We've got a customer who rents out packaging lines, and they want a servo motor with a planetary gearhead, built as one inline unit. Their machines get moved, hosed down and restarted hard by people who don't own them. We'd make about 600 a year. It needs 12 N m continuous and 36 N m peak at the shaft, up to 627 rpm, at 7:1, and about 650 W averaged over a working day. Pulleys put up to 1,500 N sideways at mid-shaft, and couplings can add 1,500 N of thrust. They want 5,000 running hours between overhauls, no more than 15 arcminutes of backlash, and no gear whine, as operators stand beside it.

It goes on their existing mounts: 90 mm square front, 80 h7 pilot 3 mm high, four M8 threads on a 100 mm circle. The shaft is 25 k6, ending 60 mm from the mounting face, with an 8 x 7 x 45 key and an M10 end thread. Behind the face there's 275 mm, and 100 mm above the shaft axis before the cable plugs. Keep it under 7.5 kg so that one fitter can hold it in place. IP65 with plugs in, 40 °C air, no fan. Their drives have a 300 V bus and read a 2,000-line incremental encoder with commutation tracks; the cables end in M23 plugs, 6-pin for power and 17-pin for signals. Fitters must be able to change the encoder without opening the gears.

We're a machine shop that cuts gears. Bear in mind that our hobber only does outside teeth, and we can't grind tooth flanks or nitride.

The designer's answer:

**What the numbers ask for**

The motor turns at 7 × 627 = 4,389 rpm. Before losses it must give 12/7 = 1.7 N m, and 36/7 = 5.1 N m at peak. The hardest case for the structure is 36 N m together with 1,500 N sideways, 32 mm in front of the mounting face, and 1,500 N of thrust.

**1. The motor shaft is the sun gear**

A separate motor and gearhead would need a coupling and more bearings. A coupling about 30 mm long would use up the 28 mm that the envelope leaves, and it adds a joint that hard restarts can loosen. I cut the sun on the rotor shaft instead. The price is that a worn sun means a new rotor.

**2. One helical stage**

With 18, 45 and 108 teeth the ratio is 1 + 108/18 = 7. Three planets run at 19.57 mm from the axis. At peak each pin carries 36/(3 × 0.01957) = 613 N, and each mesh half of that, 307 N.

Spur teeth would spare the bearings a thrust. Helical teeth at 15° overlap by 18 × tan 15°/1.95 = 2.5 pitches, which should keep them quiet. The thrust on the sun is 5.14/0.00559 × tan 15° = 246 N at peak.

Contact pressure is about 190 × 2.4 × √(307/(18 × 11.2) × 3.5/2.5) = 670 MPa between sun and planet, so both are 16MnCr5, case-hardened to 62 HRC. At the ring it is only about 270 MPa, so the ring stays in 42CrMo4 at 30 HRC. That suits us: a thin ring would distort in hardening, and we can't grind its flanks afterwards.

**3. Output bearings on both sides of the planets**

Two 35 mm bearings side by side in front of the carrier would have an effective span of about 37 mm. The front one would carry 1,500 × 82.3/36.6 = 3.4 kN. Placing a 7007 in front of the planets and a 71911 behind them, back to back, gives a span of 78.5 mm and 1,500 × 124.2/78.5 = 2.4 kN. Since life goes with the cube of load, that is almost three times the life.

A self-locking nut sets the preload, and a circlip backs the rear inner ring. Shaft and carrier are one piece of 42CrMo4. At the shaft's shoulder, bending is 1,500 × 27.5/1,534 = 27 MPa before the notch effect.

**4. Steel where fits matter, aluminium around it**

An all-steel gear housing would add about 1.3 kg and bring the unit to 7.8 kg. Bearing seats cut straight into aluminium would open by 80 × 11.6e-6 × 70 = 0.065 mm when warm and lose the preload. So the ring gear becomes a 69 mm steel sleeve that also seats both bearings, shrunk 0.1 mm into an aluminium housing. Heat eases that fit by a similar amount, so a 4 mm round key takes the torque as well.

**5. A motor for a 300 V bus**

The stator has 12 slots and the rotor 10 poles. The stack is 109 sheets of 0.35 mm, 38.15 mm long. Magnets 3 mm thick under a glass band leave a 0.5 mm running gap. Each tooth has 54 turns of 0.6 mm wire. I estimate 61 V per 1,000 rpm, so top speed takes 61 × 4.39 = 268 V unloaded and about 291 V at rated torque. At 0.70 N m per ampere, 2.86 A gives 2.0 N m cold.

**6. Two bearings for the rotor**

A 6902 inside the carrier centres the sun and floats against a wave spring. A double-row 3002 behind the winding takes the thrust both ways, under a screwed retainer. Three spigot joints lie between the two bearings, so these are transition fits with 0.02 mm of play.

**7. Heat out through the ribs and the mount**

There is no fan. Six grooves a side add about 270 mm to the motor housing's 350 mm outline. The stack is shrunk into this housing and keyed by a dowel, for the same reason as the ring. A thermistor in the winding trips the drive at 140 °C.

**8. Water out, grease in**

Five O-rings seal the housing joints radially, and flat gaskets seal the receptacles. A lip seal fills the pilot and covers the front plate's screws. A second one keeps the 30 g of grease out of the motor.

**9. Encoder and cables**

The bought encoder sits under a rear cover held by four screws. Its disc's set screw is reached through the signal receptacle's hole, so commutation can be set without opening the motor. Fourteen wires run from its plug to the 17-pin receptacle. Phases, earth and thermistor go through an insulating bush to the 6-pin one; earth ends on a stud in the motor housing.

**How the pieces are made, at 600 a year**

- Gear housing and motor housing: lengths of aluminium extrusion, each with its locating seats bored in one chucking so that they line up.
- Front plate, motor flange, rear housing, rear cover: 6061, turned and milled from bar.
- Ring gear: turned; its inner teeth are shaped one gap at a time on the lathe, so it has a run-out groove in front of them.
- Output shaft: turned, milled, hardened on the seal's track, ground.
- Planets and rotor shaft: turned, hobbed, case-hardened, ground on seats and raceways.
- Laminations: stamped, as 65,400 a year justify a die. End insulators: moulded in PPS.
- Retainer, encoder hub, needle spacers: turned from free-cutting steel. Lead bush: turned from PTFE.
- Receptacle spacer: milled. Nameplate and label: laser-cut.
- Bought: bearings, needle cages, pins, seals, magnets, wire, encoder, receptacles, fasteners.

**Order of assembly**

1. Shrink the ring into the hot gear housing and key it.
2. Fit the planets in the carrier one window at a time, and lock their pins with cross pins.
3. Turn the bare carrier into mesh, then press on its bearings and set the preload.
4. Stack, bond and wind the stator. Shrink it into the motor housing, wire the power receptacle while the rear is open, then close it with the rear housing and its bearing.
5. Fit magnets, motor flange and front bearing to the rotor, turn the sun into mesh, and screw down the flange.
6. Fit the front plate and its seal.
7. Lower the motor housing over the upright rotor. The rotor's 40.5 mm tail enters the rear bearing before the 38.15 mm stack reaches the magnets.
8. Tighten the tie screws; fit hub, encoder, signal receptacle and cover.

For service, the rear cover and signal receptacle give access to the encoder.

**Check against the brief**

- 7:1, pilot (79.98 mm for 80 h7, 3 mm high), bolt circle (four M8 on 100 mm), shaft (25.01 mm for 25 k6, ending 60 mm from the face), key (8 × 7 × 45), M10 end thread, plugs (M23, 6 and 17 pins) and encoder signals (2,000 lines, 10-pole commutation): met.
- Front 90 mm square: met. The nameplate's rivets bring the width further back to 91.8 mm.
- Length behind the face: met, 247 mm of 275. Height above the axis: met, 86.8 mm of 100.
- Mass: about 6.5 kg estimated; to be weighed.
- 12 N m continuous: to be tested. Hot magnets leave about 1.85 N m at 2.86 A, so gears, bearings and seals together must be about 93% efficient; I have to add up their losses before the new winding is settled. This is the thinnest margin.
- 36 N m peak: to be tested at three times the current. At 627 rpm it misses, as that takes at least 268 + 3 × 23 = 337 V. The coils need thicker wire and fewer than 54 × 300/337 = 48 turns, as 48 leave nothing for a low bus or for the winding's inductance, which weighs more at peak. A trial winding must settle the number, and the customer has to confirm that the drives can give over an eighth more current.
- 627 rpm: to be tested; 291 V of 300 leaves little for a low bus. The new winding should bring it below 291 × 48/54 = 259 V.
- 650 W average: 12 N m at 627 rpm is 788 W, which covers it if the unit can hold that torque, and 9.9 N m would be enough; the heat is to be tested.
- 40 °C air without a fan: to be tested. I expect 90 to 100 °C on the housing, which is hot to touch and near the encoder's 115 °C. The warning label says so, and the manual makes a perforated guard on the machine, clear of the ribs, a condition wherever hands can reach. That slows the air, so the heat has to be tested behind one.
- 1,500 N sideways with 1,500 N of thrust for 5,000 h: output bearings estimated at 5,500 to 7,200 h at top speed; to be tested. The rotor's bearings, the seals and the grease still need an estimate before release.
- Backlash: (0.05 + 0.012)/19.57 is about 11 arcminutes from tooth thinning and needle play; to be measured.
- Gear whine and IP65: to be tested.
- Encoder change without opening the gears: met, as only the rear cover and the signal receptacle come off, four screws each.
- Our limits on gear cutting: met, as only the sun and planets are hobbed, the ring is shaped, and no flank is ground or nitrided.
- 600 a year: to be tested, as the lathe must shape 108 × 600 = 64,800 ring gaps.

Two further points stay open: the sun does not float, so equal load on the planets depends on accurate pins and spigots, whose tolerances I must still work out; and there is no holding brake, so a stop relies on the drive. In a power cut a line could run on or a raised load drop, so the manual calls for a brake that closes without power on any machine where that could hurt someone; the customer has yet to say which machines those are.

I have yet to put the new winding into the model below, and I won't release the unit without it.

design.py (build123d, millimetres) builds the pieces and their assembly, and ends with product, the parts list, where each made piece names the folder of its shop programs. Its other words: bodies: what moves as one, the first standing still; joins: how the copies of a body hold; joints: a tree, each at 0 in the pose drawn; couples: gears, screws, belts and cables; cables: drawn only; order: each copy with the way it comes from, and how far; show: about six seconds of the product at work; stands: false if it is held, hung or bolted down; mounted: what a wall, door or bench holds; planet: wheels on a carrier; in_place: wound, tied or threaded where it sits; carries: the load of its use; yearly: how many are made in a year; spec: the ratings, loads, sizes and flows of such a product; drives: what moves each axis; tools: tool points with their payload. Part 1 of 2:

FILE: design.py
"""90 mm inline servo gearmotor: a brushless motor whose rotor shaft is the sun of a 7:1 helical planetary stage."""

import math

from build123d import *


# A piece's z runs along the main axis toward the rear and its y points up. A name that ends in _AT is a distance from the mounting face.
# A turned profile lists its corners as (diameter, z), with the edge break where there is one.

# Frame and fits
FRAME, CORNER = 90, 3
HALF, CORNER_REACH = FRAME / 2, (FRAME - CORNER) / math.sqrt(2)
SLIP, SPIGOT_PLAY, BOND = 0.04, 0.02, 0.05  # spigots are a transition fit, drawn home by their screws, so that the rotor's bearings lie in line
SHRINK = 0.1  # steel in aluminium: goes in with the housing at 150 C; heat eases the fit, so ring and stator are also keyed
TIGHT, FLOAT = 0.012, 0.012  # bearing journals and m6 pins; the needles and the rings that slide into their seats
SEAL_GRIP = 0.2  # a lip seal in its seat; its lip is drawn with the same grip
BREAK, LEAD_IN, WIDE_LEAD_IN = ("chamfer", 0.3), ("chamfer", 0.5), ("chamfer", 1)
PITCH = {2.5: 0.45, 3: 0.5, 4: 0.7, 5: 0.8, 8: 1.25, 10: 1.5, 35: 1.5}
TAP_DRILL = {2.5: 2.05, 3: 2.5, 4: 3.3, 5: 4.2, 8: 6.8, 10: 8.5}
CLEARANCE = {2.5: 2.9, 3: 3.4, 4: 4.5, 5: 5.5, 8: 9}
REAM_STOCK, REAM_ROOM = 0.2, 0.6
CORD, GLAND_W, GLAND_DEPTH, O_RING_UNDER = 1.5, 2.1, 1.15, 3  # O-rings and their grooves
DOWEL_D, DOWEL_L, DOWEL_IN, DOWEL_HOLE, DOWEL_ROOM = 3, 8, 5, 3.2, 4  # they clock the front plate, the stator and both ends of the motor housing

# Lengths of the body
PLATE_T, FLANGE_T, MOTOR_L, SHIELD_T, REAR_L, COVER_T = 1.5, 8, 111, 17, 35, 3
FLANGE_AT = 90
MOTOR_AT = FLANGE_AT + FLANGE_T
REAR_AT = MOTOR_AT + MOTOR_L
COVER_AT = REAR_AT + REAR_L

# Bearings and seals as (bore, outside, width)
# The output's 7007 and 71911 stand back to back: their outer rings abut the steel ring gear between them, a circlip backs the rear inner ring, and a nut sets the preload on the front one.
# The rotor is located by a double-row 3002, clamped at both rings against the sun's thrust; its 6902, with C3 play, floats against the wave spring.
FRONT_BEARING, CARRIER_BEARING = (35, 62, 14), (55, 80, 13)
SUN_BEARING, REAR_BEARING = (15, 28, 7), (15, 32, 13)
RING_SHARE, BALL_SHARE, ROW_PITCH = 0.32, 0.3, 5.8  # shares of outside less bore
NEEDLE_CAGE, THRUST_WASHER = (8, 11, 8), (8, 21, 1)  # K 8x11x8, AS 0821
OUTPUT_SEAL, INNER_SEAL, SEAL_SUNK = (32, 75, 10), (18, 30, 7), 0.3  # DIN 3760
WAVE_SPRING, WAVE_STRIP, WAVE_PRELOAD = (23, 27.6, 2), 0.45, 0.8
CARRIER_CLIP, CLIP_LAND = (52, 2, 2.15), 3  # DIN 471 55: groove diameter, thickness, groove width
BEARING_NUT, NUT_FACE_D, NUT_SLOT, NUT_ROOM = (35, 52, 9), 43, (5, 2), 1  # M35 x 1.5; the room lies behind the ring that it sets
FRONT_JOURNAL, CARRIER_JOURNAL, SUN_JOURNAL = (size[0] + TIGHT for size in (FRONT_BEARING, CARRIER_BEARING, SUN_BEARING))
REAR_JOURNAL = REAR_BEARING[0] - 0.004  # h5: the ring is pushed on by hand, then clamped
FRONT_SEAT, CARRIER_SEAT, SUN_SEAT = (size[1] + FLOAT for size in (FRONT_BEARING, CARRIER_BEARING, SUN_BEARING))
FRONT_BEARING_AT, CARRIER_BEARING_AT, SUN_BEARING_AT, REAR_BEARING_AT = 18, 70, 76, 174
FRONT_SEAT_END_AT, CLIP_AT = FRONT_BEARING_AT + FRONT_BEARING[2], CARRIER_BEARING_AT + CARRIER_BEARING[2]
SUN_SHOULDER_AT, REAR_SEAT_END_AT = SUN_BEARING_AT + SUN_BEARING[2], REAR_BEARING_AT + REAR_BEARING[2]
CARRIER_END_AT = CLIP_AT + CARRIER_CLIP[1] + CLIP_LAND
SPRING_AT, NUT_AT = SUN_BEARING_AT - WAVE_SPRING[2], FRONT_BEARING_AT - BEARING_NUT[2]
FRONT_JOURNAL_AT, SUN_JOURNAL_AT, NOSE_GAP = FRONT_BEARING_AT + 0.5, SUN_BEARING_AT - 0.5, 0.5

# Gearing: planets and ring right-handed, sun left-handed, in 30 g of synthetic grease
MODULE, HELIX, PRESSURE_ANGLE, BACKLASH = 0.6, 15, 20, 0.025
ADDENDUM, DEDENDUM = MODULE, 1.25 * MODULE
SUN_TEETH, PLANET_TEETH, RING_TEETH = 18, 45, 108
RATIO = 1 + RING_TEETH / SUN_TEETH
FACE_MODULE = MODULE / math.cos(math.radians(HELIX))
ORBIT = FACE_MODULE * (SUN_TEETH + PLANET_TEETH) / 2
PLANET_ANGLES = (90, 210, 330)
MESH_AT, PLANET_W, GEAR_W = 55, 18, 20
GEAR_AT, PLANET_AT = MESH_AT - GEAR_W / 2, MESH_AT - PLANET_W / 2
SUN_TIP, PLANET_TIP = (FACE_MODULE * teeth + 2 * ADDENDUM for teeth in (SUN_TEETH, PLANET_TEETH))
RING_TIP = FACE_MODULE * RING_TEETH - 2 * ADDENDUM
TOOTH_LEAD_IN = ("chamfer", 0.8)
PLANET_BORE = NEEDLE_CAGE[1] + TIGHT + FLOAT
NEEDLE_SPACER = (8.2, 10.8, PLANET_W - 2 * NEEDLE_CAGE[2])

PILOT_D, PILOT_H, MOUNT_PCD, MOUNT_THREAD, MOUNT_DEPTH, MOUNT_MOUTH = 79.98, 3, 100, 8, 18, 10.4
PLATE_SEAT, PLATE_BORE, PLATE_GLAND = 82, 55, 10
RING_AT, PLATE_RELIEF = 14, 0.3  # the plate seats by its flange alone: its spigot ends clear of the ring and of the recess's floor
PLATE_END_AT = RING_AT - PLATE_RELIEF
PLATE_SCREW_PCD, PLATE_SCREWS, PLATE_SCREW, PLATE_SCREW_DEPTH = 68, 6, (3, 8), 6  # behind the seal; at 0.6 N m they clamp the housing between the plate's flange and the ring's shoulder
PLATE_HEAD_D, PLATE_HEAD_DEPTH, PLATE_DOWEL = 6.2, 3.3, (0, -35)
SEAL_AT, PLATE_NOSE_AT = SEAL_SUNK - PILOT_H, FRONT_BEARING_AT - NOSE_GAP
SEAL_FLOOR_AT = SEAL_AT + OUTPUT_SEAL[2]
SEAL_MOUTH_D, DIMPLE_PCD, DIMPLE_D = 38, 59, 2.4
PLATE_FRONT = [(PILOT_D, -PILOT_H, LEAD_IN), (PILOT_D, 0)]
PLATE_REAR = [(PLATE_SEAT - 3 * SLIP, PLATE_T), (PLATE_SEAT - 3 * SLIP, PLATE_END_AT, WIDE_LEAD_IN),
              (FRONT_BEARING[1] - SPIGOT_PLAY, PLATE_END_AT), (FRONT_BEARING[1] - SPIGOT_PLAY, PLATE_NOSE_AT, LEAD_IN)]
PLATE_INSIDE = [(PLATE_BORE, PLATE_NOSE_AT), (PLATE_BORE, SEAL_FLOOR_AT, LEAD_IN), (OUTPUT_SEAL[1], SEAL_FLOOR_AT), (OUTPUT_SEAL[1], -PILOT_H, BREAK)]

# Ring gear: a steel sleeve that also seats both output bearings, so that their fits and preload hold when warm; its z is counted from the middle of the mesh
RING_SEAT, RING_STEP_AT, SKIRT_D, SKIRT_ABUTMENT_D = 78, 62, 84.8, 74
RING_D = RING_SEAT + SHRINK
RUN_OUT_D, RUN_OUT_AT, RING_ABUTMENT_D = 69.4, FRONT_SEAT_END_AT + 2, 56
KEY_PIN, KEY_PIN_D, KEY_PIN_L, KEY_PIN_SUNK = (0, 38.8), 4, 10, 0.5  # a round key between housing and ring, shut in by the front plate
RING_KEYWAY_W, RING_KEYWAY_L, RING_KEYWAY_FLOOR, RING_KEYWAY_R = 4.05, 13, 36.7, 0.5
RING_FRONT, RING_END = RING_AT - MESH_AT, CLIP_AT - MESH_AT
RING_OUTSIDE, RING_REAR_BORE, RING_RUN_OUT, RING_FRONT_BORE = ([(d, at - MESH_AT, *edge) for d, at, *edge in profile] for profile in (
    [(RING_D, RING_AT, WIDE_LEAD_IN), (RING_D, RING_STEP_AT), (SKIRT_D, RING_STEP_AT, LEAD_IN), (SKIRT_D, CLIP_AT, BREAK)],
    [(CARRIER_SEAT, CLIP_AT, LEAD_IN), (CARRIER_SEAT, CARRIER_BEARING_AT), (SKIRT_ABUTMENT_D, CARRIER_BEARING_AT, BREAK),
     (SKIRT_ABUTMENT_D, GEAR_AT + GEAR_W, ("fillet", 0.8)), (RING_TIP, GEAR_AT + GEAR_W, TOOTH_LEAD_IN)],
    [(RING_TIP, GEAR_AT), (RUN_OUT_D, GEAR_AT), (RUN_OUT_D, RUN_OUT_AT)],
    [(RING_ABUTMENT_D, RUN_OUT_AT), (RING_ABUTMENT_D, FRONT_SEAT_END_AT, BREAK), (FRONT_SEAT, FRONT_SEAT_END_AT), (FRONT_SEAT, RING_AT, LEAD_IN)]))

# Gear housing; its z is counted from the mounting face
GEAR_RAW_BORE, GEAR_REGISTER = 72, 85
FLANGE_SCREW_PCD, FLANGE_SCREW, FLANGE_SCREW_DEPTH = 110, (5, 20), 14
GEAR_BORE = [(GEAR_REGISTER, FLANGE_AT, LEAD_IN), (GEAR_REGISTER, RING_STEP_AT), (RING_SEAT, RING_STEP_AT, WIDE_LEAD_IN)]
GEAR_RECESS = [(RING_SEAT, RING_AT), (PLATE_SEAT, RING_AT), (PLATE_SEAT, PLATE_T, WIDE_LEAD_IN)]

# Output shaft and carrier in one; shaft 25 k6, key DIN 6885 A 8 x 7, end hole M10 with a 60 degree centre; its z is counted from the mounting face
SHAFT_D, SHAFT_L, SHOULDER_R, SHOULDER_PROUD = 25.01, 60, 1, 1.5  # a hub with a 1 mm chamfer seats on the shoulder, clear of pilot and seal
SHOULDER_AT, ABUTMENT_AT = -PILOT_H - SHOULDER_PROUD, FRONT_SEAT_END_AT + NUT_ROOM
THREAD_AT, THREAD_RELIEF = NUT_AT - 0.5, (32.7, 2.5)
THREAD_END_AT = FRONT_JOURNAL_AT - THREAD_RELIEF[1]
KEY_W, KEY_H, KEY_L, KEYWAY_DEPTH, KEY_AT = 8, 7, 45, 4, -32
KEYWAY_W = KEY_W - 0.02  # P9
END_THREAD, END_THREAD_DEPTH, END_MOUTH = 10, 22, 12.6
CARRIER_D, CHEEK_AT, SUN_ROOM_D, SUN_ROOM_AT, ABUTMENT_D = 61, 35, 16, 42, 42
WINDOW_W, WINDOW_R, WINDOW_FLOOR, END_PLAY = 33, 4.5, 3, 0.3
WINDOW_L = PLANET_W + 2 * THRUST_WASHER[2] + END_PLAY
PIN_D, PIN_L, PIN_AT, PIN_HOLE = NEEDLE_CAGE[0], 35, 38, 7.99
CROSS_PIN, CROSS_PIN_HOLE, CROSS_PIN_GAP = (3, 12), 3.1, 0.3  # behind each planet pin and under the bearing's ring, in place of staking
CROSS_PIN_AT, CROSS_PIN_FLOOR = PIN_AT + PIN_L + CROSS_PIN_GAP + CROSS_PIN[0] / 2, CARRIER_BEARING[0] / 2 - CROSS_PIN_GAP - CROSS_PIN[1]
SHAFT_FRONT = [(SHAFT_D, -SHAFT_L, WIDE_LEAD_IN), (SHAFT_D, SHOULDER_AT, ("fillet", SHOULDER_R)), (OUTPUT_SEAL[0], SHOULDER_AT, LEAD_IN),
               (OUTPUT_SEAL[0], THREAD_AT), (BEARING_NUT[0], THREAD_AT, WIDE_LEAD_IN), (BEARING_NUT[0], THREAD_END_AT),
               (FRONT_JOURNAL, FRONT_JOURNAL_AT), (FRONT_JOURNAL, ABUTMENT_AT),
               (ABUTMENT_D, ABUTMENT_AT, BREAK), (ABUTMENT_D, CHEEK_AT, ("fillet", SHOULDER_R)), (CARRIER_D, CHEEK_AT, WIDE_LEAD_IN)]
CLIP_GROOVE = (CARRIER_CLIP[0], CARRIER_D, CARRIER_CLIP[2], CLIP_AT + CARRIER_CLIP[1] - CARRIER_CLIP[2])  # the preload keeps the clip on its rear flank
SHAFT_REAR = [(CARRIER_D, CARRIER_BEARING_AT, BREAK), (CARRIER_JOURNAL, CARRIER_BEARING_AT), (CARRIER_JOURNAL, CARRIER_END_AT, LEAD_IN)]
SHAFT_INSIDE = [(SUN_SEAT, CARRIER_END_AT, LEAD_IN), (SUN_SEAT, SPRING_AT), (SUN_ROOM_D, SPRING_AT, LEAD_IN), (SUN_ROOM_D, SUN_ROOM_AT)]

# Motor housing: a ribbed extrusion, cut back at its front corners for the flange screws
GROOVE_W, GROOVES, GROOVE_R, RIB_R = 4, ((19.5, 7), (27.5, 7), (35.5, 5)), 1, 0.5  # each groove's offset and depth
RELIEF_L, RELIEF_BEVEL, BEAD_R, FLUTE_R = 34, 4, 5, 4.2
RELIEF_EDGE = GROOVES[-1][0] - GROOVE_W / 2
TIE_PCD, TIE_SCREW, TIE_PORT_D, TIE_HEAD_D, TIE_HEAD_DEPTH = 91, (4, 130), 6, 8, 4.5  # the screws take 2 N m, and the longest that are sold still end clear of the gear housing
MOTOR_RAW_BORE, MOTOR_BORE = 72, 74

EARTH_AT, EARTH_STUD, EARTH_SINK_D, EARTH_FLAT, EARTH_FLAT_W, EARTH_CUTTER = 180, (4, 16), 9.2, 38.4, 10, 20  # a sealed stud under the nameplate, and a bare flat inside
LOCK_WASHER, EARTH_WASHER, EARTH_NUT = (4.3, 8, 0.5), (4.3, 9, 0.8), (7, 3.2)
LUG_T, LUG_L, LUG_BARREL_D = 0.8, 12, 3.4

# Stator: 12 slots, star connected, 54 turns of 0.6 wire on each tooth, wound by a needle that has a lane as wide as the slot's mouth
# 61 V line peak per 1000 rpm and 0.7 N m per ampere; rated torque at top speed takes 291 V of the bus's 300.
STATOR_D, STATOR_BORE, SLOTS, LAMINATION_T, LAMINATIONS = 76, 44, 12, 0.35, 109
TOOTH_W, SHOE_R, YOKE_R, SLOT_MOUTH = 6, 23.5, 34, 2.4
LINER_T, LINER_CUFF, WEDGE_T, COIL_BEND = 0.25, 2, 0.5, 1.25  # cuffs and wedges give 2 of creepage from wire to iron
LAMINATION_D, STACK_AT, STACK_L = STATOR_D + SHRINK, 120, LAMINATIONS * LAMINATION_T
STACK_END_AT = STACK_AT + STACK_L
STACK_DOWEL_AT, STACK_NOTCH_W, STACK_NOTCH_DEPTH, STACK_NOTCH_R = 139, 3.1, 1.2, 0.3  # a dowel under the nameplate stands in a notch behind a tooth, and keeps the hot stack from turning
INSULATOR_D, INSULATOR_BORE, INSULATOR_PLAY, INSULATOR_DRAFT = 73.4, 44.3, 0.05, 1
GATE_FLAT = 0.8  # a flat on the insulator's rim, behind a tooth, keeps the gate's vestige off the housing's bore
BOBBIN_WALL, BOBBIN_W, BOBBIN_H = 1.2, 9, (4, 6)  # walls that hold the end turns, at the shoe and at the yoke
THERMISTOR, THERMISTOR_R, THERMISTOR_ANGLE = (3, 1.6, 4), 27, 60
MOTOR_INSIDE = [(STATOR_D, MOTOR_L, WIDE_LEAD_IN), (STATOR_D, STACK_AT - MOTOR_AT), (MOTOR_BORE, STACK_AT - MOTOR_AT), (MOTOR_BORE, 0, WIDE_LEAD_IN)]
STACK_RELIEF = (STATOR_D + 0.6, 2)  # undercut at the stator's shoulder

# Rotor: 10 poles, whose arc cancels the cogging on 12 slots; its z is counted from the sun's front end
POLES, CORE_D, MAGNET_T, MAGNET_ARC, BAND_T = 10, 36, 3, 32, 0.5
SUN_NECK_D, NECK_R, ROTOR_D, STOP_D, STOP_T = 9.4, 1.5, 22, 38, 2
TAIL_L = 40.5  # longer than the stack: the tail is in the rear bearing before the stator reaches the magnets
TRACK_END_AT, ROTOR_END_AT, HUB_SCREW, HUB_SCREW_DEPTH = 102, REAR_BEARING_AT + TAIL_L, (5, 30), 9
REAR_ABUTMENT_D, CORE_END_AT = 19, STACK_END_AT + 0.5
ROTOR_FRONT = [(d, at - GEAR_AT, *edge) for d, at, *edge in (
    (SUN_TIP, GEAR_AT, LEAD_IN), (SUN_TIP, GEAR_AT + GEAR_W), (SUN_NECK_D, GEAR_AT + GEAR_W + 2, ("fillet", NECK_R)), (SUN_NECK_D, SUN_JOURNAL_AT, ("fillet", NECK_R)),
    (SUN_JOURNAL, SUN_JOURNAL_AT, LEAD_IN), (SUN_JOURNAL, SUN_SHOULDER_AT), (INNER_SEAL[0], SUN_SHOULDER_AT, LEAD_IN),
    (INNER_SEAL[0], TRACK_END_AT, ("fillet", 1)), (ROTOR_D, TRACK_END_AT, LEAD_IN), (ROTOR_D, STACK_AT - STOP_T, ("fillet", 3)), (STOP_D, STACK_AT - STOP_T, LEAD_IN))]
ROTOR_REAR = [(d, at - GEAR_AT, *edge) for d, at, *edge in (
    (STOP_D, STACK_AT), (CORE_D, STACK_AT), (CORE_D, CORE_END_AT, LEAD_IN), (REAR_ABUTMENT_D, CORE_END_AT, ("fillet", 1.5)),
    (REAR_ABUTMENT_D, REAR_BEARING_AT, BREAK), (REAR_JOURNAL, REAR_BEARING_AT), (REAR_JOURNAL, ROTOR_END_AT, WIDE_LEAD_IN))]
ROTOR_L = ROTOR_END_AT - GEAR_AT

# Motor flange, the partition between gears and motor; its z is counted from its front joint face
FLANGE_NOSE = CLIP_AT + NOSE_GAP - FLANGE_AT
SPIGOT_L, FLANGE_RECESS_D, FLANGE_RECESS, FLANGE_POCKET_D, FLANGE_POCKET_FLOOR = 7, 76, 6, 66, 10
FLANGE_BORE = INNER_SEAL[0] + 0.4  # the close bore keeps the magnets off the stator while the motor is off its gearbox
INNER_SEAL_Z = FLANGE_NOSE + FLANGE_RECESS
FLANGE_GLANDS = (FLANGE_NOSE / 2, FLANGE_T + SPIGOT_L / 2)
FLANGE_FRONT = [(GEAR_REGISTER - SPIGOT_PLAY, FLANGE_NOSE, LEAD_IN), (GEAR_REGISTER - SPIGOT_PLAY, 0)]
FLANGE_REAR = [(MOTOR_BORE - SPIGOT_PLAY, FLANGE_T), (MOTOR_BORE - SPIGOT_PLAY, FLANGE_T + SPIGOT_L, LEAD_IN)]
FLANGE_POCKET = [(FLANGE_POCKET_D, FLANGE_T + SPIGOT_L, LEAD_IN), (FLANGE_POCKET_D, FLANGE_POCKET_FLOOR, ("fillet", 2)), (FLANGE_BORE, FLANGE_POCKET_FLOOR, LEAD_IN)]
FLANGE_INSIDE = [(FLANGE_BORE, INNER_SEAL_Z + INNER_SEAL[2]), (INNER_SEAL[1], INNER_SEAL_Z + INNER_SEAL[2]), (INNER_SEAL[1], INNER_SEAL_Z, LEAD_IN),
                 (FLANGE_RECESS_D, INNER_SEAL_Z), (FLANGE_RECESS_D, FLANGE_NOSE, BREAK)]
MOTOR_DOWEL = (12, -40.5)

# Rear housing and cover; z is counted from each one's joint face
ROUND_D, PAD_TOP, PAD_BLEND, COVER_R = 78, 50, 4.5, 2.4
CAVITY_D, CAVITY_FLOOR, BOSS_D, BOSS_BORE = 60, 9, 48, 27
RETAINER, RETAINER_NIP, RETAINER_PCD, RETAINER_SCREW, RETAINER_SCREW_DEPTH = (BOSS_BORE, BOSS_D, 3), 0.2, 40, (3, 10), 8.5  # the ring stands proud of its boss by the nip, which is more than its width's tolerance; the screws take 0.6 N m
BOSS_L, BEARING_FLOOR = REAR_AT - REAR_BEARING_AT - RETAINER_NIP, REAR_SEAT_END_AT - REAR_AT
NOTCH_PCD, NOTCH_ANGLE, NOTCH_D, NOTCH_DEPTH = 80, 55, 8, 1.5  # two notches in the seam, to pry the cover off its O-ring
REAR_NOSE = [(BOSS_D, -BOSS_L, WIDE_LEAD_IN), (BOSS_D, -SPIGOT_L, ("fillet", 1)), (STATOR_D - SPIGOT_PLAY, -SPIGOT_L, LEAD_IN), (STATOR_D - SPIGOT_PLAY, 0)]
REAR_CAVITY = [(CAVITY_D, REAR_L, LEAD_IN), (CAVITY_D, CAVITY_FLOOR), (BOSS_BORE, CAVITY_FLOOR, LEAD_IN)]
REAR_SEAT = [(BOSS_BORE, BEARING_FLOOR), (REAR_BEARING[1], BEARING_FLOOR), (REAR_BEARING[1], -BOSS_L, LEAD_IN)]
COVER_SCREW_PCD, COVER_SCREW, COVER_SCREW_DEPTH, COVER_SINK_D = 66, (3, 10), 8, 6.9
COVER_SPIGOT_L, COVER_GLAND, COVER_POCKET_D, COVER_WALL = 5, -2.4, 53, 2
COVER_FRONT = [(CAVITY_D - 2 * SLIP, -COVER_SPIGOT_L, LEAD_IN), (CAVITY_D - 2 * SLIP, 0), (ROUND_D, 0)]
COVER_REAR = [(ROUND_D, COVER_T, ("fillet", COVER_R)), (0, COVER_T)]
COVER_POCKET = [(0, COVER_T - COVER_WALL), (COVER_POCKET_D, COVER_T - COVER_WALL, ("fillet", 2)), (COVER_POCKET_D, -COVER_SPIGOT_L, BREAK)]

# Receptacles of the M23 series: plug thread M23 x 1, flanges 28 and 26 square; their z is up from the underside of their flanges
POWER_W, POWER_PITCH, SIGNAL_W, SIGNAL_PITCH = 28, 22.6, 26, 19.8
PLUG_THREAD, SOCKET_T, SOCKET_R, SOCKET_BORE = 23, 3, 2, 20
POWER_NOSE_D = 21.8  # the plug's M23 x 1 nut passes over it
POWER_AT, SIGNAL_AT = 193, COVER_AT - SIGNAL_W / 2
POWER_SCREW, SIGNAL_SCREW, SOCKET_TAP_DEPTH, SCALLOP_R = (3, 12), (2.5, 8), 6, 3
GASKET_T, SPACER_T = 0.4, 3  # a gasket of 0.5, as squeezed
POWER_HOLE_D, SIGNAL_HOLE_D = 17, 15
BUSH_BORE, BUSH_L, BUSH_COLLAR, BUSH_PLAY = 14, 8, 3.3, 0.3  # lines the power leads' way and shrouds the contacts' tails
BUSH_OUTSIDE = [(POWER_HOLE_D - BUSH_PLAY, -BUSH_L, BREAK), (POWER_HOLE_D - BUSH_PLAY, 0), (SOCKET_BORE - BUSH_PLAY, 0), (SOCKET_BORE - BUSH_PLAY, BUSH_COLLAR)]
BUSH_INSIDE = [(BUSH_BORE, BUSH_COLLAR), (BUSH_BORE, -BUSH_L, ("fillet", 0.8))]
POWER_BASE, SIGNAL_BASE = HALF + SPACER_T + 2 * GASKET_T, PAD_TOP + GASKET_T
BARREL_D, BARREL_H, POWER_H, SIGNAL_H, MOUTH_D, MOUTH_DEPTH = 28, 19, 38, 26.5, 21, 9
BARREL_FLATS = 27
POWER_SHELL = [(SOCKET_BORE, BARREL_H), (25, BARREL_H), (25, 20.5, LEAD_IN), (22, 20.5), (22, 21.5), (PLUG_THREAD, 21.5, BREAK), (PLUG_THREAD, 29.5, BREAK),
               (POWER_NOSE_D, 29.5), (POWER_NOSE_D, POWER_H, BREAK)]
SIGNAL_SHELL = [(SOCKET_BORE, SOCKET_T), (23, SOCKET_T), (23, 9), (26, 9, LEAD_IN), (26, 12, LEAD_IN), (21.5, 12), (21.5, 14.5),
                (PLUG_THREAD, 14.5, LEAD_IN), (PLUG_THREAD, SIGNAL_H, LEAD_IN)]
POWER_PIN_D, SIGNAL_PIN_D, PIN_TAIL, PIN_SETBACK = 2, 1, 2, 1.5

# Encoder hub: its sleeve clamps the rear bearing's inner ring, and its nose carries the code disc; its z is counted from the ring
HUB_BORE, HUB_BORE_L, HUB_FLOOR, HUB_NOSE_L = REAR_BEARING[0] + FLOAT, ROTOR_END_AT + 0.5 - REAR_SEAT_END_AT, 2.5, 21
ENCODER_BORE, HUB_SLEEVE_L = 10, HUB_BORE_L + HUB_FLOOR
HUB_L = HUB_SLEEVE_L + HUB_NOSE_L
HUB_OUTSIDE = [(REAR_ABUTMENT_D, 0, BREAK), (REAR_ABUTMENT_D, HUB_SLEEVE_L, LEAD_IN), (ENCODER_BORE - FLOAT, HUB_SLEEVE_L), (ENCODER_BORE - FLOAT, HUB_L, BREAK)]
HUB_INSIDE = [(CLEARANCE[HUB_SCREW[0]], HUB_L), (CLEARANCE[HUB_SCREW[0]], HUB_BORE_L), (HUB_BORE, HUB_BORE_L), (HUB_BORE, 0, BREAK)]

# Modular encoder of the 35 mm size, with its two ears on the usual 46 circle; its z is counted from its base
ENCODER_AT, ENCODER_D, ENCODER_L, ENCODER_PCD, ENCODER_SCREW, ENCODER_SCREW_DEPTH = REAR_AT + CAVITY_FLOOR, 35, 14, 46, (3, 6), 6
EAR_W, EAR_T, DISC_D, DISC_T, DISC_Z, DISC_ROOM = 8, 1.5, 26, 1, 4, 0.5
DISC_HUB_D, COLLAR_D, COLLAR_L, SET_SCREW = 14, 16, 5.5, (3, 3)  # the set screw is reached through the signal receptacle's hole, when commutation is set
COLLAR_Z = ENCODER_L + DISC_ROOM
SET_SCREW_Z = COLLAR_Z + COLLAR_L / 2
PLUG, PLUG_WAYS, PLUG_PITCH, PLUG_Y, PLUG_Z = (13, 7, 5), 7, 1.5, 13, 7.5  # two rows

# Nameplate and warning label
NAMEPLATE, NAMEPLATE_R, NAMEPLATE_AT = (82, 34, 0.5), 2, 153
RIVET_PITCH, RIVET_D, RIVET_L, RIVET_CLEARANCE, RIVET_HOLE_DEPTH = (75, 25), 2, 5, 2.4, 5.5
LABEL, LABEL_R, LABEL_AT = (57, 28, 0.2), 1, 127.5


def polar(radius, angle):
    return radius * math.cos(math.radians(angle)), radius * math.sin(math.radians(angle))


def bolt_circle(pcd, count=4, start=45):
    return [polar(pcd / 2, start + 360 * k / count) for k in range(count)]


def corners(width, height):
    return [(i * width / 2, j * height / 2) for i, j in ((1, 1), (-1, 1), (-1, -1), (1, -1))]


MOUNT_HOLES, FLANGE_HOLES, TIE_HOLES, COVER_HOLES = map(bolt_circle, (MOUNT_PCD, FLANGE_SCREW_PCD, TIE_PCD, COVER_SCREW_PCD))
PLATE_HOLES, RETAINER_HOLES = bolt_circle(PLATE_SCREW_PCD, PLATE_SCREWS, 0), bolt_circle(RETAINER_PCD)
ENCODER_HOLES, NOTCHES = bolt_circle(ENCODER_PCD, 2, 0), bolt_circle(NOTCH_PCD, 2, NOTCH_ANGLE)
POWER_HOLES, SIGNAL_HOLES, RIVET_HOLES = corners(POWER_PITCH, POWER_PITCH), corners(SIGNAL_PITCH, SIGNAL_PITCH), corners(*RIVET_PITCH)
POWER_FACE, SIGNAL_FACE = (POWER_W, POWER_HOLES, POWER_SCREW[0]), (SIGNAL_W, SIGNAL_HOLES, SIGNAL_SCREW[0])
PLANET_CENTRES = [polar(ORBIT, angle) for angle in PLANET_ANGLES]
POWER_PINS = [*bolt_circle(11, 5, 0), (0, 0)]
SIGNAL_PINS = [*bolt_circle(12.4, 11, 0), *bolt_circle(6.4, 5, 0), (0, 0)]


def facing_rear(z):
    return Plane.XY.offset(z)


def facing_front(z):
    return Plane((0, 0, z), x_dir=(-1, 0, 0), z_dir=(0, 0, -1))


def facing_out(angle, radius, z):
    """A side face; its x runs along the main axis."""
    return Plane((*polar(radius, angle), z), x_dir=(0, 0, 1), z_dir=(*polar(1, angle), 0))


def from_front(point):
    return -point[0], point[1]


def half_section(profile):
    """The half section of a turned piece, with its edges broken."""
    with BuildSketch(Plane.XZ) as section:
        Polygon(*[(d / 2, z) for d, z, *_ in profile], align=None)
        for d, z, (kind, size) in (corner for corner in profile if len(corner) == 3):
            vertex = section.vertices().sort_by_distance((d / 2, z, 0))[0]
            (chamfer if kind == "chamfer" else fillet)(vertex, size)
    return section.sketch


def bore_section(profile):
    """The room of a through bore, from its rear mouth to its front one."""
    (rear_d, rear, *_), (front_d, front, *_) = profile[0], profile[-1]
    return half_section([(0, rear + 1), (rear_d + 3, rear + 1), (rear_d + 3, rear), *profile, (front_d + 3, front), (front_d + 3, front - 1), (0, front - 1)])


def ring_section(inside, outside, width, start=0, *edge):
    return half_section([(inside, start, *edge), (outside, start, *edge), (outside, start + width, *edge), (inside, start + width, *edge)])


def gland(bore, middle):
    """The O-ring groove of a spigot that enters this bore: floor diameter, bore, width, start."""
    return bore - 2 * GLAND_DEPTH, bore, GLAND_W, middle - GLAND_W / 2


def frame_section():
    with BuildSketch() as section:
        Rectangle(FRAME, FRAME)
        chamfer(section.vertices(), CORNER)
    return section.sketch


def drilled_depth(thread, depth):
    return depth + 2 * PITCH[thread]


def point_length(d, angle=140):
    return d / 2 / math.tan(math.radians(angle / 2))


def tapped_holes(face, points, thread, depth):
    with Locations(face), Locations(*points):
        Hole(thread / 2, depth)
        Hole(TAP_DRILL[thread] / 2, drilled_depth(thread, depth))


def plain_holes(face, points, diameter, depth):
    with Locations(face), Locations(*points):
        Cylinder(diameter / 2, depth, align=(Align.CENTER, Align.CENTER, Align.MAX), mode=Mode.SUBTRACT)


def lead(teeth):
    return math.pi * FACE_MODULE * teeth / math.tan(math.radians(HELIX))


def twist(teeth, length):
    return 360 * length / lead(teeth)


def half_tooth(teeth, radius, thinned):
    """Half the angle that an involute tooth spans at this radius."""
    pitch_d = FACE_MODULE * teeth
    at_pitch = math.atan(math.tan(math.radians(PRESSURE_ANGLE)) / math.cos(math.radians(HELIX)))
    here = math.acos(min(1, pitch_d / 2 * math.cos(at_pitch) / radius))
    return math.degrees((math.pi * FACE_MODULE / 2 - thinned) / pitch_d + math.tan(at_pitch) - at_pitch - math.tan(here) + here)


def helical_teeth(teeth, hand, start, end, tip=ADDENDUM, root=DEDENDUM, thinned=BACKLASH):
    """A solid helical gear; at z = 0 a tooth lies on +x."""
    pitch_r, edges = FACE_MODULE * teeth / 2, []
    flank = [(r, half_tooth(teeth, r, thinned)) for r in (pitch_r - root, pitch_r - root / 2, pitch_r, pitch_r + tip)]
    for k in range(teeth):
        middle = 360 * k / teeth + hand * twist(teeth, start)
        rising = [Vector(*polar(r, middle - half), start) for r, half in flank]
        falling = [Vector(*polar(r, middle + half), start) for r, half in flank[::-1]]
        edges += [Edge.make_spline(rising), Edge.make_line(rising[-1], falling[0]),
                  Edge.make_spline(falling), Edge.make_line(falling[-1], rising[0].rotate(Axis.Z, 360 / teeth))]
    return Solid.extrude_linear_with_rotation(Face(Wire(edges)), (0, 0, start), (0, 0, end - start), hand * twist(teeth, end - start))


# Made pieces

def make_front_plate():
    with BuildPart() as plate:
        extrude(frame_section(), PLATE_T)
        Hole(PILOT_D / 2 - 1)
        revolve(half_section(PLATE_FRONT + PLATE_REAR + PLATE_INSIDE))
        revolve(ring_section(*gland(PLATE_SEAT, PLATE_GLAND)), mode=Mode.SUBTRACT)
        with Locations(facing_front(0)), Locations(*MOUNT_HOLES):
            CounterSinkHole(CLEARANCE[MOUNT_THREAD] / 2, MOUNT_MOUTH / 2, counter_sink_angle=90)
        plain_holes(facing_front(SEAL_FLOOR_AT), PLATE_HOLES, CLEARANCE[PLATE_SCREW[0]], PLATE_END_AT - SEAL_FLOOR_AT)
        plain_holes(facing_front(SEAL_FLOOR_AT), PLATE_HOLES, PLATE_HEAD_D, PLATE_HEAD_DEPTH)
        plain_holes(facing_rear(PLATE_END_AT), [PLATE_DOWEL], DOWEL_D, DOWEL_IN)
    return plate.part


def make_gear_housing():
    drill = KEY_PIN_D - REAM_STOCK
    with BuildPart() as drill_end:
        revolve(half_section([(0, 0), (drill, 0), (drill, REAM_ROOM), (0, REAM_ROOM + point_length(drill))]))
    with BuildPart() as housing:
        extrude(facing_rear(PLATE_T) * frame_section(), FLANGE_AT - PLATE_T)
        revolve(bore_section(GEAR_BORE + GEAR_RECESS), mode=Mode.SUBTRACT)
        tapped_holes(facing_front(PLATE_T), MOUNT_HOLES, MOUNT_THREAD, MOUNT_DEPTH)
        tapped_holes(facing_rear(FLANGE_AT), FLANGE_HOLES, FLANGE_SCREW[0], FLANGE_SCREW_DEPTH)
        plain_holes(facing_front(RING_AT), [KEY_PIN], KEY_PIN_D, KEY_PIN_L + KEY_PIN_SUNK)
        with Locations((*KEY_PIN, RING_AT + KEY_PIN_SUNK + KEY_PIN_L)):
            add(drill_end.part, mode=Mode.SUBTRACT)
    return housing.part


def make_ring_gear():
    with BuildPart() as keyway:
        with BuildSketch(facing_out(90, RING_KEYWAY_FLOOR, RING_FRONT)):
            SlotOverall(2 * RING_KEYWAY_L, RING_KEYWAY_W)
        extrude(amount=KEY_PIN_D)
        fillet(keyway.edges().group_by(Axis.Y)[0], RING_KEYWAY_R)
    with BuildPart() as ring:
        revolve(half_section(RING_OUTSIDE + RING_REAR_BORE + RING_RUN_OUT + RING_FRONT_BORE))
        add(keyway.part, mode=Mode.SUBTRACT)
        tapped_holes(facing_front(RING_FRONT), PLATE_HOLES, PLATE_SCREW[0], PLATE_SCREW_DEPTH)
        plain_holes(facing_front(RING_FRONT), [PLATE_DOWEL], DOWEL_HOLE, DOWEL_ROOM)
        add(helical_teeth(RING_TEETH, 1, -GEAR_W / 2 - 1, GEAR_W / 2 + 1, DEDENDUM, ADDENDUM + 0.1, -BACKLASH), clean=False, mode=Mode.SUBTRACT)
    return ring.part


def make_planet():
    with BuildPart() as planet:
        revolve(half_section([(PLANET_BORE, 0, BREAK), (PLANET_TIP, 0, TOOTH_LEAD_IN), (PLANET_TIP, PLANET_W, TOOTH_LEAD_IN), (PLANET_BORE, PLANET_W, BREAK)]))
        add(helical_teeth(PLANET_TEETH, 1, -1, PLANET_W + 1, tip=ADDENDUM + 0.1), clean=False, mode=Mode.INTERSECT)
    return planet.part


def make_needle_spacer():
    with BuildPart() as spacer:
        revolve(ring_section(*NEEDLE_SPACER))
    return spacer.part


def make_output_shaft():
    with BuildPart() as shaft:
        revolve(half_section([(0, -SHAFT_L), *SHAFT_FRONT, *SHAFT_REAR, *SHAFT_INSIDE, (0, SUN_ROOM_AT)]))
        revolve(ring_section(THREAD_RELIEF[0], ABUTMENT_D, THREAD_RELIEF[1], THREAD_END_AT), mode=Mode.SUBTRACT)
        revolve(ring_section(*CLIP_GROOVE), mode=Mode.SUBTRACT)
        for angle in PLANET_ANGLES:
            with BuildSketch(facing_out(angle, WINDOW_FLOOR, MESH_AT)):
                RectangleRounded(WINDOW_L, WINDOW_W, WINDOW_R)
            extrude(amount=CARRIER_D / 2, mode=Mode.SUBTRACT)
            plain_holes(facing_out(angle, CARRIER_D / 2, CROSS_PIN_AT), [(0, 0)], CROSS_PIN_HOLE, CARRIER_D / 2 - CROSS_PIN_FLOOR)
        plain_holes(facing_rear(CARRIER_END_AT), PLANET_CENTRES, PIN_HOLE, CARRIER_END_AT - PIN_AT)
        with BuildSketch(facing_out(90, SHAFT_D / 2, KEY_AT)):
            SlotOverall(KEY_L, KEYWAY_W)
        extrude(amount=-KEYWAY_DEPTH, mode=Mode.SUBTRACT)
        tapped_holes(facing_front(-SHAFT_L), [(0, 0)], END_THREAD, END_THREAD_DEPTH)
        with Locations(facing_front(-SHAFT_L)):
            CounterSinkHole(END_THREAD / 2, END_MOUTH / 2, END_THREAD_DEPTH, counter_sink_angle=60)
    return shaft.part


def make_motor_flange():
    with BuildPart() as flange:
        extrude(frame_section(), FLANGE_T)
        Hole(FLANGE_POCKET_D / 2)
        revolve(half_section(FLANGE_FRONT + FLANGE_REAR + FLANGE_POCKET + FLANGE_INSIDE))
        for bore, middle in zip((GEAR_REGISTER, MOTOR_BORE), FLANGE_GLANDS):
            revolve(ring_section(*gland(bore, middle)), mode=Mode.SUBTRACT)
        plain_holes(facing_rear(FLANGE_T), FLANGE_HOLES, CLEARANCE[FLANGE_SCREW[0]], FLANGE_T)
        plain_holes(facing_rear(FLANGE_T), TIE_HOLES, TIE_SCREW[0], FLANGE_T)
        plain_holes(facing_rear(FLANGE_T), [MOTOR_DOWEL], DOWEL_D, DOWEL_IN)
    return flange.part


def ribbed_section():
    with BuildSketch() as section:
        add(frame_section())
        Circle(MOTOR_RAW_BORE / 2, mode=Mode.SUBTRACT)
        with Locations(*TIE_HOLES):
            Circle(TIE_PORT_D / 2, mode=Mode.SUBTRACT)
        for offset, depth in GROOVES:
            with PolarLocations(HALF, 4), Locations((0, offset), (0, -offset)):
                RectangleRounded(2 * depth, GROOVE_W, GROOVE_R, mode=Mode.SUBTRACT)
        fillet([v for v in section.vertices() if max(abs(v.X), abs(v.Y)) > HALF - 0.01 and min(abs(v.X), abs(v.Y)) < HALF - CORNER - 1], RIB_R)
    return section.sketch


def relief_root():
    """The root of a corner relief: where a flute leaves the rib's flank, where it meets the bead over the tie screw, and their mirror images."""
    centre = TIE_HOLES[0][0]
    rise = RELIEF_EDGE + FLUTE_R - centre
    run = math.sqrt((BEAD_R + FLUTE_R) ** 2 - rise ** 2)
    share = BEAD_R / (BEAD_R + FLUTE_R)
    flank, bead = (centre + run, RELIEF_EDGE), (centre + share * run, centre + share * rise)
    return flank, bead, bead[::-1], flank[::-1]


def make_motor_housing():
    a, b, c, d = relief_root()
    with BuildPart() as relief:
        with BuildSketch():
            with BuildLine():
                RadiusArc(a, b, FLUTE_R)
                RadiusArc(b, c, -BEAD_R)
                RadiusArc(c, d, FLUTE_R)
                Polyline(d, (RELIEF_EDGE, FRAME), (FRAME, RELIEF_EDGE), a)
            make_face()
        extrude(amount=RELIEF_L, dir=(0, 0, 1))
        with BuildSketch(Plane.XZ.rotated((0, 0, 45))):
            Polygon((CORNER_REACH - RELIEF_BEVEL, RELIEF_L), (CORNER_REACH + 1, RELIEF_L), (CORNER_REACH + 1, RELIEF_L + RELIEF_BEVEL + 1), align=None)
        extrude(amount=3 * CORNER, both=True)
    with BuildPart() as housing:
        extrude(ribbed_section(), MOTOR_L)
        revolve(bore_section(MOTOR_INSIDE), mode=Mode.SUBTRACT)
        revolve(ring_section(MOTOR_BORE, *STACK_RELIEF, STACK_AT - MOTOR_AT), mode=Mode.SUBTRACT)
        with PolarLocations(0, 4):
            add(relief.part, mode=Mode.SUBTRACT)
        top = facing_out(90, HALF, POWER_AT - MOTOR_AT)
        plain_holes(top, [(0, 0)], POWER_HOLE_D, HALF / 2)
        tapped_holes(top, POWER_HOLES, POWER_SCREW[0], SOCKET_TAP_DEPTH)
        plain_holes(facing_out(180, HALF, NAMEPLATE_AT - MOTOR_AT), RIVET_HOLES, RIVET_D, RIVET_HOLE_DEPTH)
        with BuildSketch(facing_rear(EARTH_AT - MOTOR_AT)), Locations((EARTH_CUTTER / 2 - EARTH_FLAT, 0)):
            SlotCenterToCenter(EARTH_FLAT_W, EARTH_CUTTER, rotation=90)
        extrude(amount=EARTH_FLAT_W / 2, both=True, mode=Mode.SUBTRACT)
        with Locations(facing_out(180, HALF, EARTH_AT - MOTOR_AT)):
            CounterSinkHole(EARTH_STUD[0] / 2, EARTH_SINK_D / 2, HALF / 2, counter_sink_angle=90)
        plain_holes(facing_out(180, HALF, STACK_DOWEL_AT - MOTOR_AT), [(0, 0)], DOWEL_D, HALF / 2)
        plain_holes(facing_front(0), [from_front(MOTOR_DOWEL)], DOWEL_HOLE, DOWEL_ROOM)
        plain_holes(facing_rear(MOTOR_L), [MOTOR_DOWEL], DOWEL_HOLE, DOWEL_ROOM)
    return housing.part


def slot_wall(inset=0):
    """The corners of the stator slot on +x, from one tooth's shoe round to the next one's, moved in by inset."""
    half_pitch = math.pi / SLOTS
    cos, sin = math.cos(half_pitch), math.sin(half_pitch)
    shoe, yoke, flank = SHOE_R + inset, YOKE_R - inset, TOOTH_W / 2 + inset
    on_tooth = [(shoe, (shoe * sin - SLOT_MOUTH / 2) / cos), (shoe, flank), (yoke, flank)]
    side = [(u * cos + v * sin, v * cos - u * sin) for u, v in on_tooth]
    return [*side, (yoke / cos, 0), *[(x, -y) for x, y in side[::-1]]]


def slot_outline(inset=0):
    return [(STATOR_BORE / 2 - 1, -SLOT_MOUTH / 2), *slot_wall(inset), (STATOR_BORE / 2 - 1, SLOT_MOUTH / 2)]


def make_lamination():
    with BuildPart() as lamination:
        with BuildSketch():
            Circle(LAMINATION_D / 2)
            Circle(STATOR_BORE / 2, mode=Mode.SUBTRACT)
            with PolarLocations(0, SLOTS, 180 / SLOTS):
                Polygon(*slot_outline(), align=None, mode=Mode.SUBTRACT)
            with Locations((-STATOR_D / 2, 0)):
                RectangleRounded(2 * STACK_NOTCH_DEPTH, STACK_NOTCH_W, STACK_NOTCH_R, mode=Mode.SUBTRACT)
        extrude(amount=LAMINATION_T)
    return lamination.part


def make_end_insulator():
    """Covers an end of the stack, backs the liners' cuffs, and carries each coil's end turns on a rounded crown between two walls."""
    shoe, yoke = SHOE_R - INSULATOR_PLAY, YOKE_R + INSULATOR_PLAY
    with BuildPart() as bobbin:
        with BuildSketch(Plane.YZ.offset(shoe - BOBBIN_WALL / 2)) as crown, Locations((0, LINER_CUFF)):
            Rectangle(TOOTH_W - 2 * INSULATOR_PLAY, COIL_BEND, align=(Align.CENTER, Align.MIN))
            fillet(crown.vertices().group_by(Axis.Y)[-1], COIL_BEND - LINER_T)
        extrude(amount=yoke - shoe + BOBBIN_WALL)
        for middle, height in zip((shoe - BOBBIN_WALL / 2, yoke + BOBBIN_WALL / 2), BOBBIN_H):
            with BuildSketch(facing_rear(LINER_CUFF)), Locations((middle, 0)):
                Rectangle(BOBBIN_WALL, BOBBIN_W)
            extrude(amount=height, taper=INSULATOR_DRAFT)
    with BuildPart() as insulator:
        with BuildSketch():
            Circle(INSULATOR_D / 2)
            Circle(INSULATOR_BORE / 2, mode=Mode.SUBTRACT)
            with PolarLocations(0, SLOTS, 180 / SLOTS):
                Polygon(*slot_outline(-INSULATOR_PLAY), align=None, mode=Mode.SUBTRACT)
            with Locations((INSULATOR_D / 2, 0)):
                Rectangle(2 * GATE_FLAT, INSULATOR_D, mode=Mode.SUBTRACT)
        extrude(amount=LINER_CUFF)
        with PolarLocations(0, SLOTS):
            add(bobbin.part)
    return insulator.part


def make_rotor_shaft():
    with BuildPart() as gaps:
        revolve(ring_section(0, SUN_TIP + 2, GEAR_W + 4, -1))
        add(helical_teeth(SUN_TEETH, -1, -2, GEAR_W + 4, tip=ADDENDUM + 0.1), clean=False, mode=Mode.SUBTRACT)
    with BuildPart() as shaft:
        revolve(half_section([(0, 0), *ROTOR_FRONT, *ROTOR_REAR, (0, ROTOR_L)]))
        tapped_holes(facing_rear(ROTOR_L), [(0, 0)], HUB_SCREW[0], HUB_SCREW_DEPTH)
        add(gaps.part, clean=False, mode=Mode.SUBTRACT)
    return shaft.part


def make_rear_housing():
    with BuildPart() as housing:
        extrude(frame_section(), SHIELD_T)
        revolve(half_section([(0, -BOSS_L), *REAR_NOSE, (ROUND_D, 0), (ROUND_D, REAR_L), (0, REAR_L)]))
        pad = facing_out(90, PAD_TOP, SIGNAL_AT - REAR_AT)
        with BuildSketch(pad):
            Rectangle(SIGNAL_W, SIGNAL_W)
        extrude(amount=-PAD_TOP / 2)
        fillet([e for e in housing.edges().filter_by(Axis.Z) if abs(abs(e.center().X) - SIGNAL_W / 2) < 0.01 and e.center().Y < ROUND_D / 2], PAD_BLEND)
        revolve(bore_section(REAR_CAVITY + REAR_SEAT), mode=Mode.SUBTRACT)
        revolve(ring_section(*gland(STATOR_D, -SPIGOT_L / 2)), mode=Mode.SUBTRACT)
        plain_holes(facing_rear(SHIELD_T), TIE_HOLES, CLEARANCE[TIE_SCREW[0]], SHIELD_T)
        plain_holes(facing_rear(SHIELD_T), TIE_HOLES, TIE_HEAD_D, TIE_HEAD_DEPTH)
        tapped_holes(facing_rear(REAR_L), COVER_HOLES, COVER_SCREW[0], COVER_SCREW_DEPTH)
        plain_holes(facing_rear(REAR_L), NOTCHES, NOTCH_D, NOTCH_DEPTH)
        tapped_holes(facing_rear(CAVITY_FLOOR), ENCODER_HOLES, ENCODER_SCREW[0], ENCODER_SCREW_DEPTH)
        tapped_holes(facing_front(-BOSS_L), RETAINER_HOLES, RETAINER_SCREW[0], RETAINER_SCREW_DEPTH)
        plain_holes(facing_front(0), [from_front(MOTOR_DOWEL)], DOWEL_D, DOWEL_IN)
        plain_holes(pad, [(0, 0)], SIGNAL_HOLE_D, PAD_TOP / 2)
        tapped_holes(pad, SIGNAL_HOLES, SIGNAL_SCREW[0], SOCKET_TAP_DEPTH)
    return housing.part

def make_rear_cover():
    with BuildPart() as cover:
        revolve(half_section(COVER_FRONT + COVER_REAR + COVER_POCKET))
        revolve(ring_section(*gland(CAVITY_D, COVER_GLAND)), mode=Mode.SUBTRACT)
        with Locations(facing_rear(COVER_T)), Locations(*COVER_HOLES):
            CounterSinkHole(CLEARANCE[COVER_SCREW[0]] / 2, COVER_SINK_D / 2, counter_sink_angle=90)
    return cover.part


def make_bearing_retainer():
    with BuildPart() as retainer:
        revolve(ring_section(*RETAINER))
        plain_holes(facing_rear(RETAINER[2]), RETAINER_HOLES, CLEARANCE[RETAINER_SCREW[0]], RETAINER[2])
    return retainer.part


def make_encoder_hub():
    with BuildPart() as hub:
        revolve(half_section(HUB_OUTSIDE + HUB_INSIDE))
    return hub.part


def socket_face(width, holes, thread):
    with BuildSketch() as face:
        RectangleRounded(width, width, SOCKET_R)
        Circle(SOCKET_BORE / 2, mode=Mode.SUBTRACT)
        with Locations(*holes):
            Circle(CLEARANCE[thread] / 2, mode=Mode.SUBTRACT)
    return face.sketch


def make_receptacle_spacer():
    with BuildPart() as spacer:
        extrude(socket_face(*POWER_FACE), SPACER_T)
    return spacer.part


def make_lead_bush():
    with BuildPart() as bush:
        revolve(half_section(BUSH_OUTSIDE + BUSH_INSIDE))
    return bush.part


def make_nameplate():
    with BuildPart() as plate:
        with BuildSketch():
            RectangleRounded(*NAMEPLATE[:2], NAMEPLATE_R)
            with Locations(*RIVET_HOLES):
                Circle(RIVET_CLEARANCE / 2, mode=Mode.SUBTRACT)
        extrude(amount=NAMEPLATE[2])
    return plate.part


def make_warning_label():
    with BuildPart() as label:
        with BuildSketch():
            RectangleRounded(*LABEL[:2], LABEL_R)
        extrude(amount=LABEL[2])
    return label.part


# Bought pieces

def hex_socket(top, across_flats, depth):
    with BuildSketch(facing_rear(top - depth)) as socket:
        RegularPolygon(across_flats / 2, 6, major_radius=False)
    return socket.sketch, depth


def make_cap_screw(d, length):
    """ISO 4762"""
    head, key = {3: (5.5, 2.5), 4: (7, 3), 5: (8.5, 4)}[d]
    with BuildPart() as screw:
        revolve(half_section([(0, -length), (d, -length, ("chamfer", 0.12 * d)), (d, 0), (head, 0), (head, d, ("chamfer", 0.09 * d)), (0, d)]))
        extrude(*hex_socket(d, key, 0.55 * d), mode=Mode.SUBTRACT)
    return screw.part


def make_countersunk_screw(d, length):
    """ISO 10642"""
    with BuildPart() as screw:
        revolve(half_section([(0, -length), (d, -length, BREAK), (d, -0.62 * d), (2.24 * d, 0), (0, 0)]))
        extrude(*hex_socket(0, 2 * d / 3, 0.44 * d), mode=Mode.SUBTRACT)
    return screw.part


def make_button_screw(d, length):
    """ISO 7380"""
    rim, height = 0.95 * d, 0.55 * d
    with BuildPart() as screw:
        with BuildSketch(Plane.XZ):
            with BuildLine():
                edge = Polyline((0.45 * d, height), (0, height), (0, -length), (0.38 * d, -length), (d / 2, 0.12 * d - length), (d / 2, 0), (rim, 0), (rim, d / 12))
                RadiusArc(edge @ 1, edge @ 0, -1.1 * d)
            make_face()
        revolve()
        extrude(*hex_socket(height, 2 * d / 3, 0.35 * d), mode=Mode.SUBTRACT)
    return screw.part


def make_set_screw(d, length):
    """ISO 4026"""
    with BuildPart() as screw:
        revolve(half_section([(0, -length), (d, -length, ("chamfer", 0.12 * d)), (d, 0), (0, 0)]))
        extrude(*hex_socket(0, d / 2, 0.4 * d), mode=Mode.SUBTRACT)
    return screw.part


def make_nut(d, across_flats, height):
    """ISO 4032"""
    with BuildPart() as nut:
        with BuildSketch():
            RegularPolygon(across_flats / 2, 6, major_radius=False)
        extrude(amount=height)
        revolve(ring_section(d, 1.2 * across_flats, height, 0, ("chamfer", 0.1 * d)), mode=Mode.INTERSECT)
    return nut.part


def make_bearing_nut():
    thread, outside, width = BEARING_NUT
    with BuildPart() as nut:
        revolve(half_section([(thread, 0), (outside, 0, LEAD_IN), (outside, width - 2), (NUT_FACE_D, width), (thread, width)]))
        with BuildSketch(), PolarLocations(outside / 2, 4):
            Rectangle(2 * NUT_SLOT[1], NUT_SLOT[0])
        extrude(amount=width, mode=Mode.SUBTRACT)
    return nut.part


def make_dowel(d, length):
    with BuildPart() as dowel:
        Cylinder(d / 2, length, align=(Align.CENTER, Align.CENTER, Align.MIN))
        chamfer(dowel.edges().filter_by(GeomType.CIRCLE), d / 10)
    return dowel.part


def make_rivet():
    """ISO 8746"""
    with BuildPart() as rivet:
        revolve(half_section([(0, -RIVET_L), (RIVET_D, -RIVET_L, BREAK), (RIVET_D, 0), (3.5, 0), (3.5, 1.3, ("fillet", 1.2)), (0, 1.3)]))
    return rivet.part


def make_key():
    with BuildPart() as key:
        with BuildSketch():
            SlotOverall(KEY_L, KEY_W)
        extrude(amount=KEY_H)
        chamfer(key.edges().filter_by(Plane.XY), 0.4)
    return key.part


def make_ring(inside, outside, width, *edge):
    with BuildPart() as ring:
        revolve(ring_section(inside, outside, width, 0, *edge))
    return ring.part


def raceway(bore, outside, width, rows, play=0):
    with BuildSketch(Plane.XZ) as groove:
        with Locations(((bore + outside) / 4, width / 2)), GridLocations(0, ROW_PITCH, 1, rows):
            Circle(BALL_SHARE * (outside - bore) / 2 + play)
    return groove.sketch


def make_inner_ring(bore, outside, width, rows=1):
    with BuildPart() as ring:
        revolve(ring_section(bore, bore + RING_SHARE * (outside - bore), width, 0, BREAK))
        revolve(raceway(bore, outside, width, rows, 0.02), mode=Mode.SUBTRACT)
    return ring.part


def make_outer_ring(bore, outside, width, rows=1):
    with BuildPart() as ring:
        revolve(ring_section(outside - RING_SHARE * (outside - bore), outside, width, 0, BREAK))
        revolve(raceway(bore, outside, width, rows))
        for start in (0.4, width - 0.8):
            revolve(ring_section(bore + RING_SHARE * (outside - bore) + 0.4, outside - 1, 0.4, start))
    return ring.part


def make_lip_seal(shaft, outside, width, mouth, dimples=0):
    """Closed face at z = 0, recessed round the lip; hollow behind."""
    rim, lip = outside + SEAL_GRIP, shaft - SEAL_GRIP
    with BuildPart() as seal:
        revolve(half_section([(mouth, 0), (rim, 0, BREAK), (rim, width, LEAD_IN), (outside - 3.6, width), (outside - 3.6, 2.5), (mouth + 1.6, 2.5),
                              (mouth + 1.6, 4), (shaft + 4, 4.5), (shaft + 4, width - 0.5), (shaft + 1, width - 0.5), (lip, width - 1.2), (lip, width - 2.2),
                              (shaft + 1.4, 3), (mouth, 3)]))
        if dimples:
            plain_holes(facing_front(0), bolt_circle(DIMPLE_PCD, dimples, 0), DIMPLE_D, 0.6)
    return seal.part


def make_o_ring(bore):
    with BuildPart() as ring:
        Torus((bore - O_RING_UNDER + CORD) / 2, CORD / 2)
    return ring.part


def make_circlip(groove, thickness, body, lug):
    """body and lug: how far they stand out of the groove's floor."""
    radius = groove / 2
    with BuildPart() as clip:
        with BuildSketch():
            Circle(radius + body)
            Circle(radius, mode=Mode.SUBTRACT)
            eye = radius + 0.55 * lug
            spread = math.degrees((0.45 * lug + 1) / eye)
            Polygon((0, 0), polar(groove, -spread), polar(groove, spread), align=None, mode=Mode.SUBTRACT)
            with Locations(polar(eye, spread), polar(eye, -spread)):
                Circle(0.45 * lug)
                Circle(0.22 * lug, mode=Mode.SUBTRACT)
        extrude(amount=thickness)
    return clip.part


def make_wave_spring(waves=3, steps=12):
    """One turn with a gap, higher than its room by the preload."""
    inside, outside, room = WAVE_SPRING
    swing = (room + WAVE_PRELOAD - WAVE_STRIP) / 2
    with BuildPart() as spring:
        for k in range(waves * steps):
            with BuildSketch(Plane.XZ.rotated((0, 0, 360 * k / (waves * steps)))):
                with Locations(((inside + outside) / 4, room / 2 + swing * math.sin(2 * math.pi * k / steps))):
                    Rectangle((outside - inside) / 2, WAVE_STRIP)
        loft()
    return spring.part


def make_magnet():
    with BuildPart() as magnet:
        revolve(ring_section(CORE_D + BOND, CORE_D + 2 * MAGNET_T, STACK_L, 0, BREAK), revolution_arc=MAGNET_ARC)
    return magnet.part


def make_slot_liner():
    with BuildPart() as liner:
        with BuildSketch():
            Polygon(*slot_wall(), *slot_wall(LINER_T)[::-1], align=None)
        extrude(amount=STACK_L / 2 + LINER_CUFF, both=True)
    return liner.part
